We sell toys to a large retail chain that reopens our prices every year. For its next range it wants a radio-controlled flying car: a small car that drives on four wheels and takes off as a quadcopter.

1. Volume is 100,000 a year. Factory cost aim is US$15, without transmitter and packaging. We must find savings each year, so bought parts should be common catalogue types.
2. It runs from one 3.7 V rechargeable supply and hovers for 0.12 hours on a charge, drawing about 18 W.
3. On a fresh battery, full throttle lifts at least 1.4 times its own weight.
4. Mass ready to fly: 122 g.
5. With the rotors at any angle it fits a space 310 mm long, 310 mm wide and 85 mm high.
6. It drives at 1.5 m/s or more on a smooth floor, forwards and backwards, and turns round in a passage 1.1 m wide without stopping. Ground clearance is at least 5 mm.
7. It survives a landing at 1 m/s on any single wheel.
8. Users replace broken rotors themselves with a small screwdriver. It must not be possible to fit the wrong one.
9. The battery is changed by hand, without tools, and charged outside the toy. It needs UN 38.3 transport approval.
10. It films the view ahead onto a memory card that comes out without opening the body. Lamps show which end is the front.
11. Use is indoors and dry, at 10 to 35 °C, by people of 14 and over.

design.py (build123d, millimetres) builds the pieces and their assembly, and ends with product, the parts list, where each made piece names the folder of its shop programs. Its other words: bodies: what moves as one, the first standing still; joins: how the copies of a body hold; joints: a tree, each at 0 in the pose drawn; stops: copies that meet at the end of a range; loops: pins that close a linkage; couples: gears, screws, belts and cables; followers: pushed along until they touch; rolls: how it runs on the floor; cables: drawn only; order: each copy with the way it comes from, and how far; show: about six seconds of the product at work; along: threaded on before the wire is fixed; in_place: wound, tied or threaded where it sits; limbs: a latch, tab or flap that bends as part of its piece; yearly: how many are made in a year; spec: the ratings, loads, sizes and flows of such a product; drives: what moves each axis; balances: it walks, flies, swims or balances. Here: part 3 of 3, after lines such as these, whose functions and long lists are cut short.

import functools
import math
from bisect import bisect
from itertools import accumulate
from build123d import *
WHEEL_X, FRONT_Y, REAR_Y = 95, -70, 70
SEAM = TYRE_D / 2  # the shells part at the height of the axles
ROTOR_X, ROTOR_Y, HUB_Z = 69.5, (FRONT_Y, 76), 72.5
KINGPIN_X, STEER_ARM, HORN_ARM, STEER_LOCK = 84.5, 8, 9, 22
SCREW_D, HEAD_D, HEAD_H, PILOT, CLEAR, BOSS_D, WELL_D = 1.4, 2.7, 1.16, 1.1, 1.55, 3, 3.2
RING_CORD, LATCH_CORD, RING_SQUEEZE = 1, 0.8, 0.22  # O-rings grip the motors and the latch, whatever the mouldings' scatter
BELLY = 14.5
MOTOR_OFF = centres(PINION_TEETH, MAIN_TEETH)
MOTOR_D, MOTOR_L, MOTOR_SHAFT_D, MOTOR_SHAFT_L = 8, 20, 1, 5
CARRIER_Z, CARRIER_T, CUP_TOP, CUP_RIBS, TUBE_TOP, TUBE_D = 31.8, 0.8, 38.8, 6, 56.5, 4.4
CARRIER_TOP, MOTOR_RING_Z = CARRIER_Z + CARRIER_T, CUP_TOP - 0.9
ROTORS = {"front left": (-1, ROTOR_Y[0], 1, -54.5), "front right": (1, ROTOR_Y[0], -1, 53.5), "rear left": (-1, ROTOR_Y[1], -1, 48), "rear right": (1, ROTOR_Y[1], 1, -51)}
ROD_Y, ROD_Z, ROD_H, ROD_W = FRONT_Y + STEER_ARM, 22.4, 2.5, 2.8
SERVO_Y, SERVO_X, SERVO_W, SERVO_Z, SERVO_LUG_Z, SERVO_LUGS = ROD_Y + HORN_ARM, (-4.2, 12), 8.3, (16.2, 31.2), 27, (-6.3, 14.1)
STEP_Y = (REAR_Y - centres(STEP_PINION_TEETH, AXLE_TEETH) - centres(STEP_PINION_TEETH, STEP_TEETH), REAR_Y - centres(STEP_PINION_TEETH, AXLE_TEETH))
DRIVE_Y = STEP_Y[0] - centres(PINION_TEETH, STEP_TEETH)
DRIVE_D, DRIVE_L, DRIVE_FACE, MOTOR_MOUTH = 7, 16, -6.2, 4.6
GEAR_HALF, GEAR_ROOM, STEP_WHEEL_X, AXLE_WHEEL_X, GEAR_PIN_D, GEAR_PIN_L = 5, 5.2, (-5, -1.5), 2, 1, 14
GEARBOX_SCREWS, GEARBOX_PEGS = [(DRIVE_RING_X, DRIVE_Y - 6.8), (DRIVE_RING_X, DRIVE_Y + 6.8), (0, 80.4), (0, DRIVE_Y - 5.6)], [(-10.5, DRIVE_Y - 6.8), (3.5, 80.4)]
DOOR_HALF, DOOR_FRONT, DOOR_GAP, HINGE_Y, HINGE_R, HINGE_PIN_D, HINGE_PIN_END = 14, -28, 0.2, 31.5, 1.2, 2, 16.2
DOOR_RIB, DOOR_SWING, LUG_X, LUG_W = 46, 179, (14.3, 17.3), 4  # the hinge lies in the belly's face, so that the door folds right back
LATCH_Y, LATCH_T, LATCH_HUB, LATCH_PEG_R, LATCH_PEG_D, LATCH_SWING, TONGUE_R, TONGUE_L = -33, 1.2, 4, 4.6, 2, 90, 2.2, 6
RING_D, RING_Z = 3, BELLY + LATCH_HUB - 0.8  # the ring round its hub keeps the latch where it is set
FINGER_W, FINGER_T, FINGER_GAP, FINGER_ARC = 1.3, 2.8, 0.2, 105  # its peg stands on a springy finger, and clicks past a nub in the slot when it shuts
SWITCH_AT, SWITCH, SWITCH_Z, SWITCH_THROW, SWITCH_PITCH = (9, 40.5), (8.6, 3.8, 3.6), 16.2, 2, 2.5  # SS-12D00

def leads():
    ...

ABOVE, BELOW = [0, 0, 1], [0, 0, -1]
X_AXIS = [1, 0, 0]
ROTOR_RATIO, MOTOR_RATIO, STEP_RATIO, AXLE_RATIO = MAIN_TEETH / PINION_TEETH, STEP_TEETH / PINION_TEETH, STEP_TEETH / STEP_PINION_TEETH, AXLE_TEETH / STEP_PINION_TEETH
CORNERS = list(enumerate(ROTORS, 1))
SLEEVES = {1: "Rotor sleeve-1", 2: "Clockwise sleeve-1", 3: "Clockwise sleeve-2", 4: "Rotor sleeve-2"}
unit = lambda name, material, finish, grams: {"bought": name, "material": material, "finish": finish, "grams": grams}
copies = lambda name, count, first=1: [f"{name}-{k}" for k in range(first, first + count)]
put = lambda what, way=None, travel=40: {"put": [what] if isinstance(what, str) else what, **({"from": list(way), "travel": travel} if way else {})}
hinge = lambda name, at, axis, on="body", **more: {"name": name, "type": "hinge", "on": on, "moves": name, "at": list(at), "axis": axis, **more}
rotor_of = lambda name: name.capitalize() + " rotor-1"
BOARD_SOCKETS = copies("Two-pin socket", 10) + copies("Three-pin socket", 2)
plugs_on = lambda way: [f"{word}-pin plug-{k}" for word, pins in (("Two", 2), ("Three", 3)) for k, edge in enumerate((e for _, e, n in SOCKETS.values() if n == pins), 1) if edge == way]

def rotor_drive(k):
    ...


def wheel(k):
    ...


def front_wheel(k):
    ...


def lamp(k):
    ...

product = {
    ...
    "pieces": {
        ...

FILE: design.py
        **{name + " screw": {**unit("washer-head tapping screw 1.4 x 4", "steel", "zinc steel", 0.1), "threads": [{"male": True, "d": SCREW_D, "pitch": -0.45, "from": [0, 0, 0], "to": [0, 0, -4]}]} for name in ("Latch", "Switch", "Saver")},
        **{name + " ring": unit(f"O-ring {d} x {cord}, NBR", "rubber NBR", "black rubber", grams)
           for name, d, cord, grams in (("Latch", RING_D, LATCH_CORD, 0.008), ("Rotor motor", MOTOR_D, RING_CORD, 0.027), ("Ground motor", DRIVE_D, RING_CORD, 0.024))},
        "Gear pin": {"bought": f"ISO2338 {GEAR_PIN_D}x{GEAR_PIN_L}"},
        **{name + " screw": {"bought": f"TAPPING {SCREW_D}x{length}"} for length, names in ((5, ("Carrier", "Horn", "Servo", "Box")), (6, ("Rotor", "Bracket", "Gearbox", "Canopy", "Shell")), (8, ("Board", "Camera"))) for name in names},
    },
    "bodies": {
        "body": ["Lower shell-1"],
        **{name + " rotor": [rotor_of(name), f"Rotor screw-{k}", SLEEVES[k], f"Rotor shaft-{k}", f"Main gear-{k}"] for k, name in CORNERS},
        **{name + " motor": [f"Rotor motor armature-{k}", f"Pinion-{k}"] for k, name in CORNERS},
        "steering": ["Servo output-1", "Servo horn-1", "Horn screw-1"],
        "left kingpin": ["Knuckle-1", "Stub axle-1"],
        "right kingpin": ["Knuckle-2", "Stub axle-2"],
        "tie rod": ["Tie rod-1", "Saver spring-1", "Saver screw-1"],
        "left front wheel": ["Rim-1", "Tyre-1"],
        "right front wheel": ["Rim-2", "Tyre-2"],
        "rear axle": ["Rear axle-1", "Axle gear-1", "Rim-3", "Tyre-3", "Rim-4", "Tyre-4"],
        "second step": ["Second step gear-1"],
        "first step": ["First step gear-1"],
        "ground motor": ["Ground motor armature-1", "Pinion-5"],
        "door": ["Battery door-1", *copies("Cell pad", 2)],
        "latch": ["Latch-1", "Latch screw-1", "Latch ring-1"],
        "switch": ["Switch slider-1"],
    },
    "joins": [
        *[[f"{a}-{k}", f"{b}-{k}", "press"] for k in range(1, 5) for a, b in (("Rotor shaft", "Main gear"), ("Rotor motor armature", "Pinion"), ("Rim", "Tyre"),
                                                                         ("Rotor motor", "Motor carrier"), ("Rotor motor ring", "Motor carrier"), ("Bush", "Motor carrier"))],
        *[[*pair, "press"] for k in range(1, 5) for pair in ((f"Rotor shaft-{k}", SLEEVES[k]), (f"Bush-{k + 4}", f"Motor carrier-{k}"), (f"Motor carrier-{k}", "Upper shell-1"))],
        *[[f"Stub axle-{k}", f"Knuckle-{k}", "press"] for k in (1, 2)],
        *[["Rear axle-1", other, "press"] for other in ("Rim-3", "Rim-4")],
        ["Axle gear-1", "Rear axle-1", "overmould"],
        ["Ground motor armature-1", "Pinion-5", "press"],
        *[[pad, "Battery door-1", "glue"] for pad in copies("Cell pad", 2)],  # by their own adhesive backing
        *[[socket, "Flight board-1", "solder"] for socket in BOARD_SOCKETS],
        *[[socket.replace("socket", "plug"), socket, "press"] for socket in BOARD_SOCKETS + ["Cell socket-1"]],  # plugged in by hand, and held by their contacts and ramps
    ],
    "joints": [
        *[hinge(name + " rotor", (side * ROTOR_X, y, TUBE_TOP), [0, 0, hand]) for name, (side, y, hand, _) in ROTORS.items()],
        *[hinge(name + " motor", (side * (ROTOR_X - MOTOR_OFF), y, CARRIER_TOP), [0, 0, hand]) for name, (side, y, hand, _) in ROTORS.items()],
        hinge("steering", (0, SERVO_Y, SERVO_Z[1]), ABOVE, range=[-STEER_LOCK, STEER_LOCK]),
        hinge("left kingpin", (-KINGPIN_X, FRONT_Y, SEAM), ABOVE),
        hinge("right kingpin", (KINGPIN_X, FRONT_Y, SEAM), ABOVE),
        hinge("tie rod", (-KINGPIN_X, ROD_Y, ROD_Z + ROD_H / 2), ABOVE, "left kingpin"),
        hinge("left front wheel", (-WHEEL_X, FRONT_Y, SEAM), X_AXIS, "left kingpin"),
        hinge("right front wheel", (WHEEL_X, FRONT_Y, SEAM), X_AXIS, "right kingpin"),
        hinge("rear axle", (0, REAR_Y, SEAM), X_AXIS),
        hinge("second step", (0, STEP_Y[1], SEAM), X_AXIS),
        hinge("first step", (0, STEP_Y[0], SEAM), X_AXIS),
        hinge("ground motor", (DRIVE_FACE, DRIVE_Y, SEAM), X_AXIS),
        hinge("latch", (0, LATCH_Y, BELLY), ABOVE, range=[0, LATCH_SWING], holds_by=["Latch ring-1", "Lower shell-1"]),
        hinge("door", (0, HINGE_Y, BELLY), X_AXIS, range=[0, DOOR_SWING], after={"latch": LATCH_SWING}, lifted=True, holds_by=["Latch-1", "Battery door-1"]),
        {"name": "switch", "type": "slide", "on": "body", "moves": "switch", "at": [*SWITCH_AT, SWITCH_Z], "axis": X_AXIS, "range": [-SWITCH_THROW, 0]},
    ],
    "stops": [{"joint": "latch", "at": at, "between": ["Latch-1", "Lower shell-1"]} for at in (0, LATCH_SWING)]
    + [{"joint": "door", "at": 0, "between": ["Battery door-1", "Battery box-1"]}, {"joint": "door", "at": DOOR_SWING, "between": ["Battery door-1", "Lower shell-1"]}]
    + [{"joint": "switch", "at": at, "between": ["Switch slider-1", "Switch-1"]} for at in (-SWITCH_THROW, 0)],
    "limbs": [{"name": "detent", "of": "Latch-1", "box": [[-6, -6, -FINGER_T - 0.1], [1.2, -2.4, 1.4]], "at": [-3.9, LATCH_Y - 2.4, BELLY - FINGER_T / 2], "axis": ABOVE, "range": [0, 6]}],
    "followers": [{"joint": "detent", "between": ["detent", "Lower shell-1"], "toward": -1}],
    "loops": [
        {"between": ["tie rod", "right kingpin"], "at": [KINGPIN_X, ROD_Y, ROD_Z + ROD_H / 2], "axis": ABOVE},
        {"between": ["tie rod", "steering"], "type": "slot", "along": [0, 1, 0], "at": [0, ROD_Y, ROD_Z + ROD_H / 2], "axis": ABOVE},
    ],
    "couples": [
        *[{"follows": name + " motor", "drive": name + " rotor", "ratio": -ROTOR_RATIO, "between": [f"Pinion-{k}", f"Main gear-{k}"]} for k, name in CORNERS],
        {"follows": "second step", "drive": "rear axle", "ratio": -AXLE_RATIO, "between": ["Second step gear-1", "Axle gear-1"]},
        {"follows": "first step", "drive": "second step", "ratio": -STEP_RATIO, "between": ["First step gear-1", "Second step gear-1"]},
        {"follows": "ground motor", "drive": "first step", "ratio": -MOTOR_RATIO, "between": ["Pinion-5", "First step gear-1"]},
    ],
    # Rotors: 1.16 mN m at 2 A and 1.48 mN m at 2.5 A, through 56 : 9. Axle: 0.37 mN m at 0.7 A and 0.95 mN m as it starts, through 52.4 : 1. Each stage passes 90%.
    # It hovers at 4,300 rpm with 1.6 A a motor and 5 A from the cell, for 7 minutes. Full throttle gives 2.2 N on a fresh cell, 1.6 times the weight, 1.9 N at 3.7 V and 1.8 N at 3.5 V.
    # At 700 rpm the wheels run 1.9 m/s; the tyres slip at about the axle's rated torque.
    "drives": [
        *[{"joint": name + " rotor", "by": [f"Rotor motor-{k}", f"Rotor motor armature-{k}"], "rated": 0.006, "peak": 0.008, "speed": 31200} for k, name in CORNERS],
        {"joint": "rear axle", "by": ["Ground motor-1", "Ground motor armature-1"], "rated": 0.014, "peak": 0.035, "speed": 4200},
        {"joint": "steering", "by": ["Servo-1", "Servo output-1"], "rated": 0.01, "peak": 0.02, "speed": 300},
    ],
    "rolls": {"along": [0, -1, 0], "wheels": [["left front wheel", "Tyre-1"], ["right front wheel", "Tyre-2"], ["rear axle", "Tyre-3"], ["rear axle", "Tyre-4"]], "driven_by": "rear axle"},
    "balances": True,  # in flight; on the ground it stands on its four wheels
    # Rail VSW, 3.7 V, 5 A in hover and 11.4 A at most, from the cell by AWG 20 leads, a keyed 15 A plug, a 12 A fuse and two main MOSFETs. The slide switch works these on its two-pin lead, and so cuts every drive.
    #   It feeds four rotor motors, by a MOSFET, a diode and a 20 mohm shunt each, on two-pin leads of AWG 26: the controller holds each to 2.5 A, and stops all four 0.2 s after one stalls;
    #   the ground motor, 0.8 A, by the H-bridge and a 50 mohm shunt, on its two-pin lead: the controller stops it after 3 s over 0.6 A;
    #   the servo, 0.3 A, and the camera, 0.15 A, each with one signal from the controller, on three-pin leads; and four lamps, 15 mA each, by one MOSFET, on two-pin leads.
    # Rail 2.5 V, 60 mA, from the regulator: controller, radio and motion sensor, all on the board. There are no brakes or encoders; the servo has its own potentiometer.
    "cables": leads(),
    "order": [
        *[step for k in range(1, 5) for step in (*rotor_drive(k), wheel(k), lamp(k))], front_wheel(1), front_wheel(2),
        {"group": "ground motor", "steps": [put(["Ground motor-1", "Ground motor armature-1"]), put("Ground motor ring-1", (-1, 0, 0), 12), put("Pinion-5", X_AXIS, 8)]},
        {"group": "axle", "steps": [put("Rear axle-1"), {**put("Axle gear-1"), "in_place": "poured"}]},  # the gear is moulded on
        {"group": "gear train", "steps": [put("@ground motor"), put("First step gear-1", X_AXIS, 16), put("Gear pin-1", X_AXIS, 16), put("Second step gear-1", X_AXIS, 16), put("Gear pin-2", X_AXIS, 16),
                                          put("@axle", (0, 1, 0), 16)]},
        {"group": "board", "steps": [put("Flight board-1"), put(BOARD_SOCKETS, ABOVE, 8)]},
        {"group": "cell plugs", "steps": [put("Cell socket-1"), put("Cell plug-1", X_AXIS, 8)]},

        {"group": "saver", "steps": [put("Tie rod-1"), put("Saver spring-1", ABOVE, 8), put("Saver screw-1", ABOVE, 10)]},
        {"group": "camera", "steps": [put("Camera case-1"), put("Camera-1", ABOVE, 12)]},
        {"group": "door", "steps": [put("Battery door-1"), put(copies("Cell pad", 2), ABOVE, 8)]},
        {"group": "top", "steps": [put("Upper shell-1"), put("Canopy-1", ABOVE, 10), put(copies("Canopy screw", 2), BELOW, 20)]},
        put("Lower shell-1"), put(["Switch-1", "Switch slider-1"], ABOVE, 20), put("Switch screw-1", ABOVE, 20),
        put("Latch-1", BELOW, 8), put("Latch ring-1", ABOVE, 20), put("Latch screw-1", ABOVE, 20), put("@door", ABOVE, 25), put("Cell-1", ABOVE, 25), put("@cell plugs", ABOVE, 25), put("Battery box-1", ABOVE, 25), put(copies("Box screw", 2), ABOVE, 20),
        put("Gearbox case-1", ABOVE, 20), put("@gear train", ABOVE, 20), put("Gearbox cover-1", ABOVE, 20), put(copies("Gearbox screw", len(GEARBOX_SCREWS)), ABOVE, 20),
        put("@front wheel 1", ABOVE, 20), put("@front wheel 2", ABOVE, 20), put("@saver", ABOVE, 20), put(["Servo-1", "Servo output-1"], ABOVE, 25), put(copies("Servo screw", 2), ABOVE, 20), put("Servo horn-1", ABOVE, 20), put("Horn screw-1", ABOVE, 20),
        put(copies("Kingpin bracket", 2), ABOVE, 20), put(copies("Bracket screw", 4), ABOVE, 20),
        *[put(f"@{group} {k}", ABOVE, 25) for group in ("lamp", "drive") for k in range(1, 5)], put(copies("Carrier screw", 4), ABOVE),
        put("@camera", BELOW, 15), put(copies("Camera screw", 2), BELOW, 15),
        put("@board", ABOVE, 25), put(copies("Board screw", 4), ABOVE, 20), put(plugs_on(-1), (0, -1, 0), 4), put(plugs_on(1), (0, 1, 0), 4),
        put("@top", ABOVE, 50), put(copies("Shell screw", 8), BELOW, 30),
        *[put(f"@wheel {k}", ((-1) ** k, 0, 0), 16) for k in (3, 4)],
        put([rotor_of(name) for name in ROTORS], ABOVE, 15), put(copies("Rotor screw", 4), ABOVE, 12),
    ],
    "show": [
        {"light": True, "seconds": 0.4},
        {"move": {"rear axle": 360}, "seconds": 1.2, "steady": True},
        {"move": {"steering": STEER_LOCK, "rear axle": 480}, "seconds": 0.6},
        {"move": {"steering": -STEER_LOCK, "rear axle": 620}, "seconds": 0.9},
        {"move": {"steering": 0, "rear axle": 720}, "seconds": 0.6},
        {"move": {name + " rotor": 2160 for name in ROTORS}, "seconds": 2.5, "steady": True},
    ],
    "spec": {"grams": 122, "volts": 3.7, "watts": 18, "run_hours": 0.12},
}
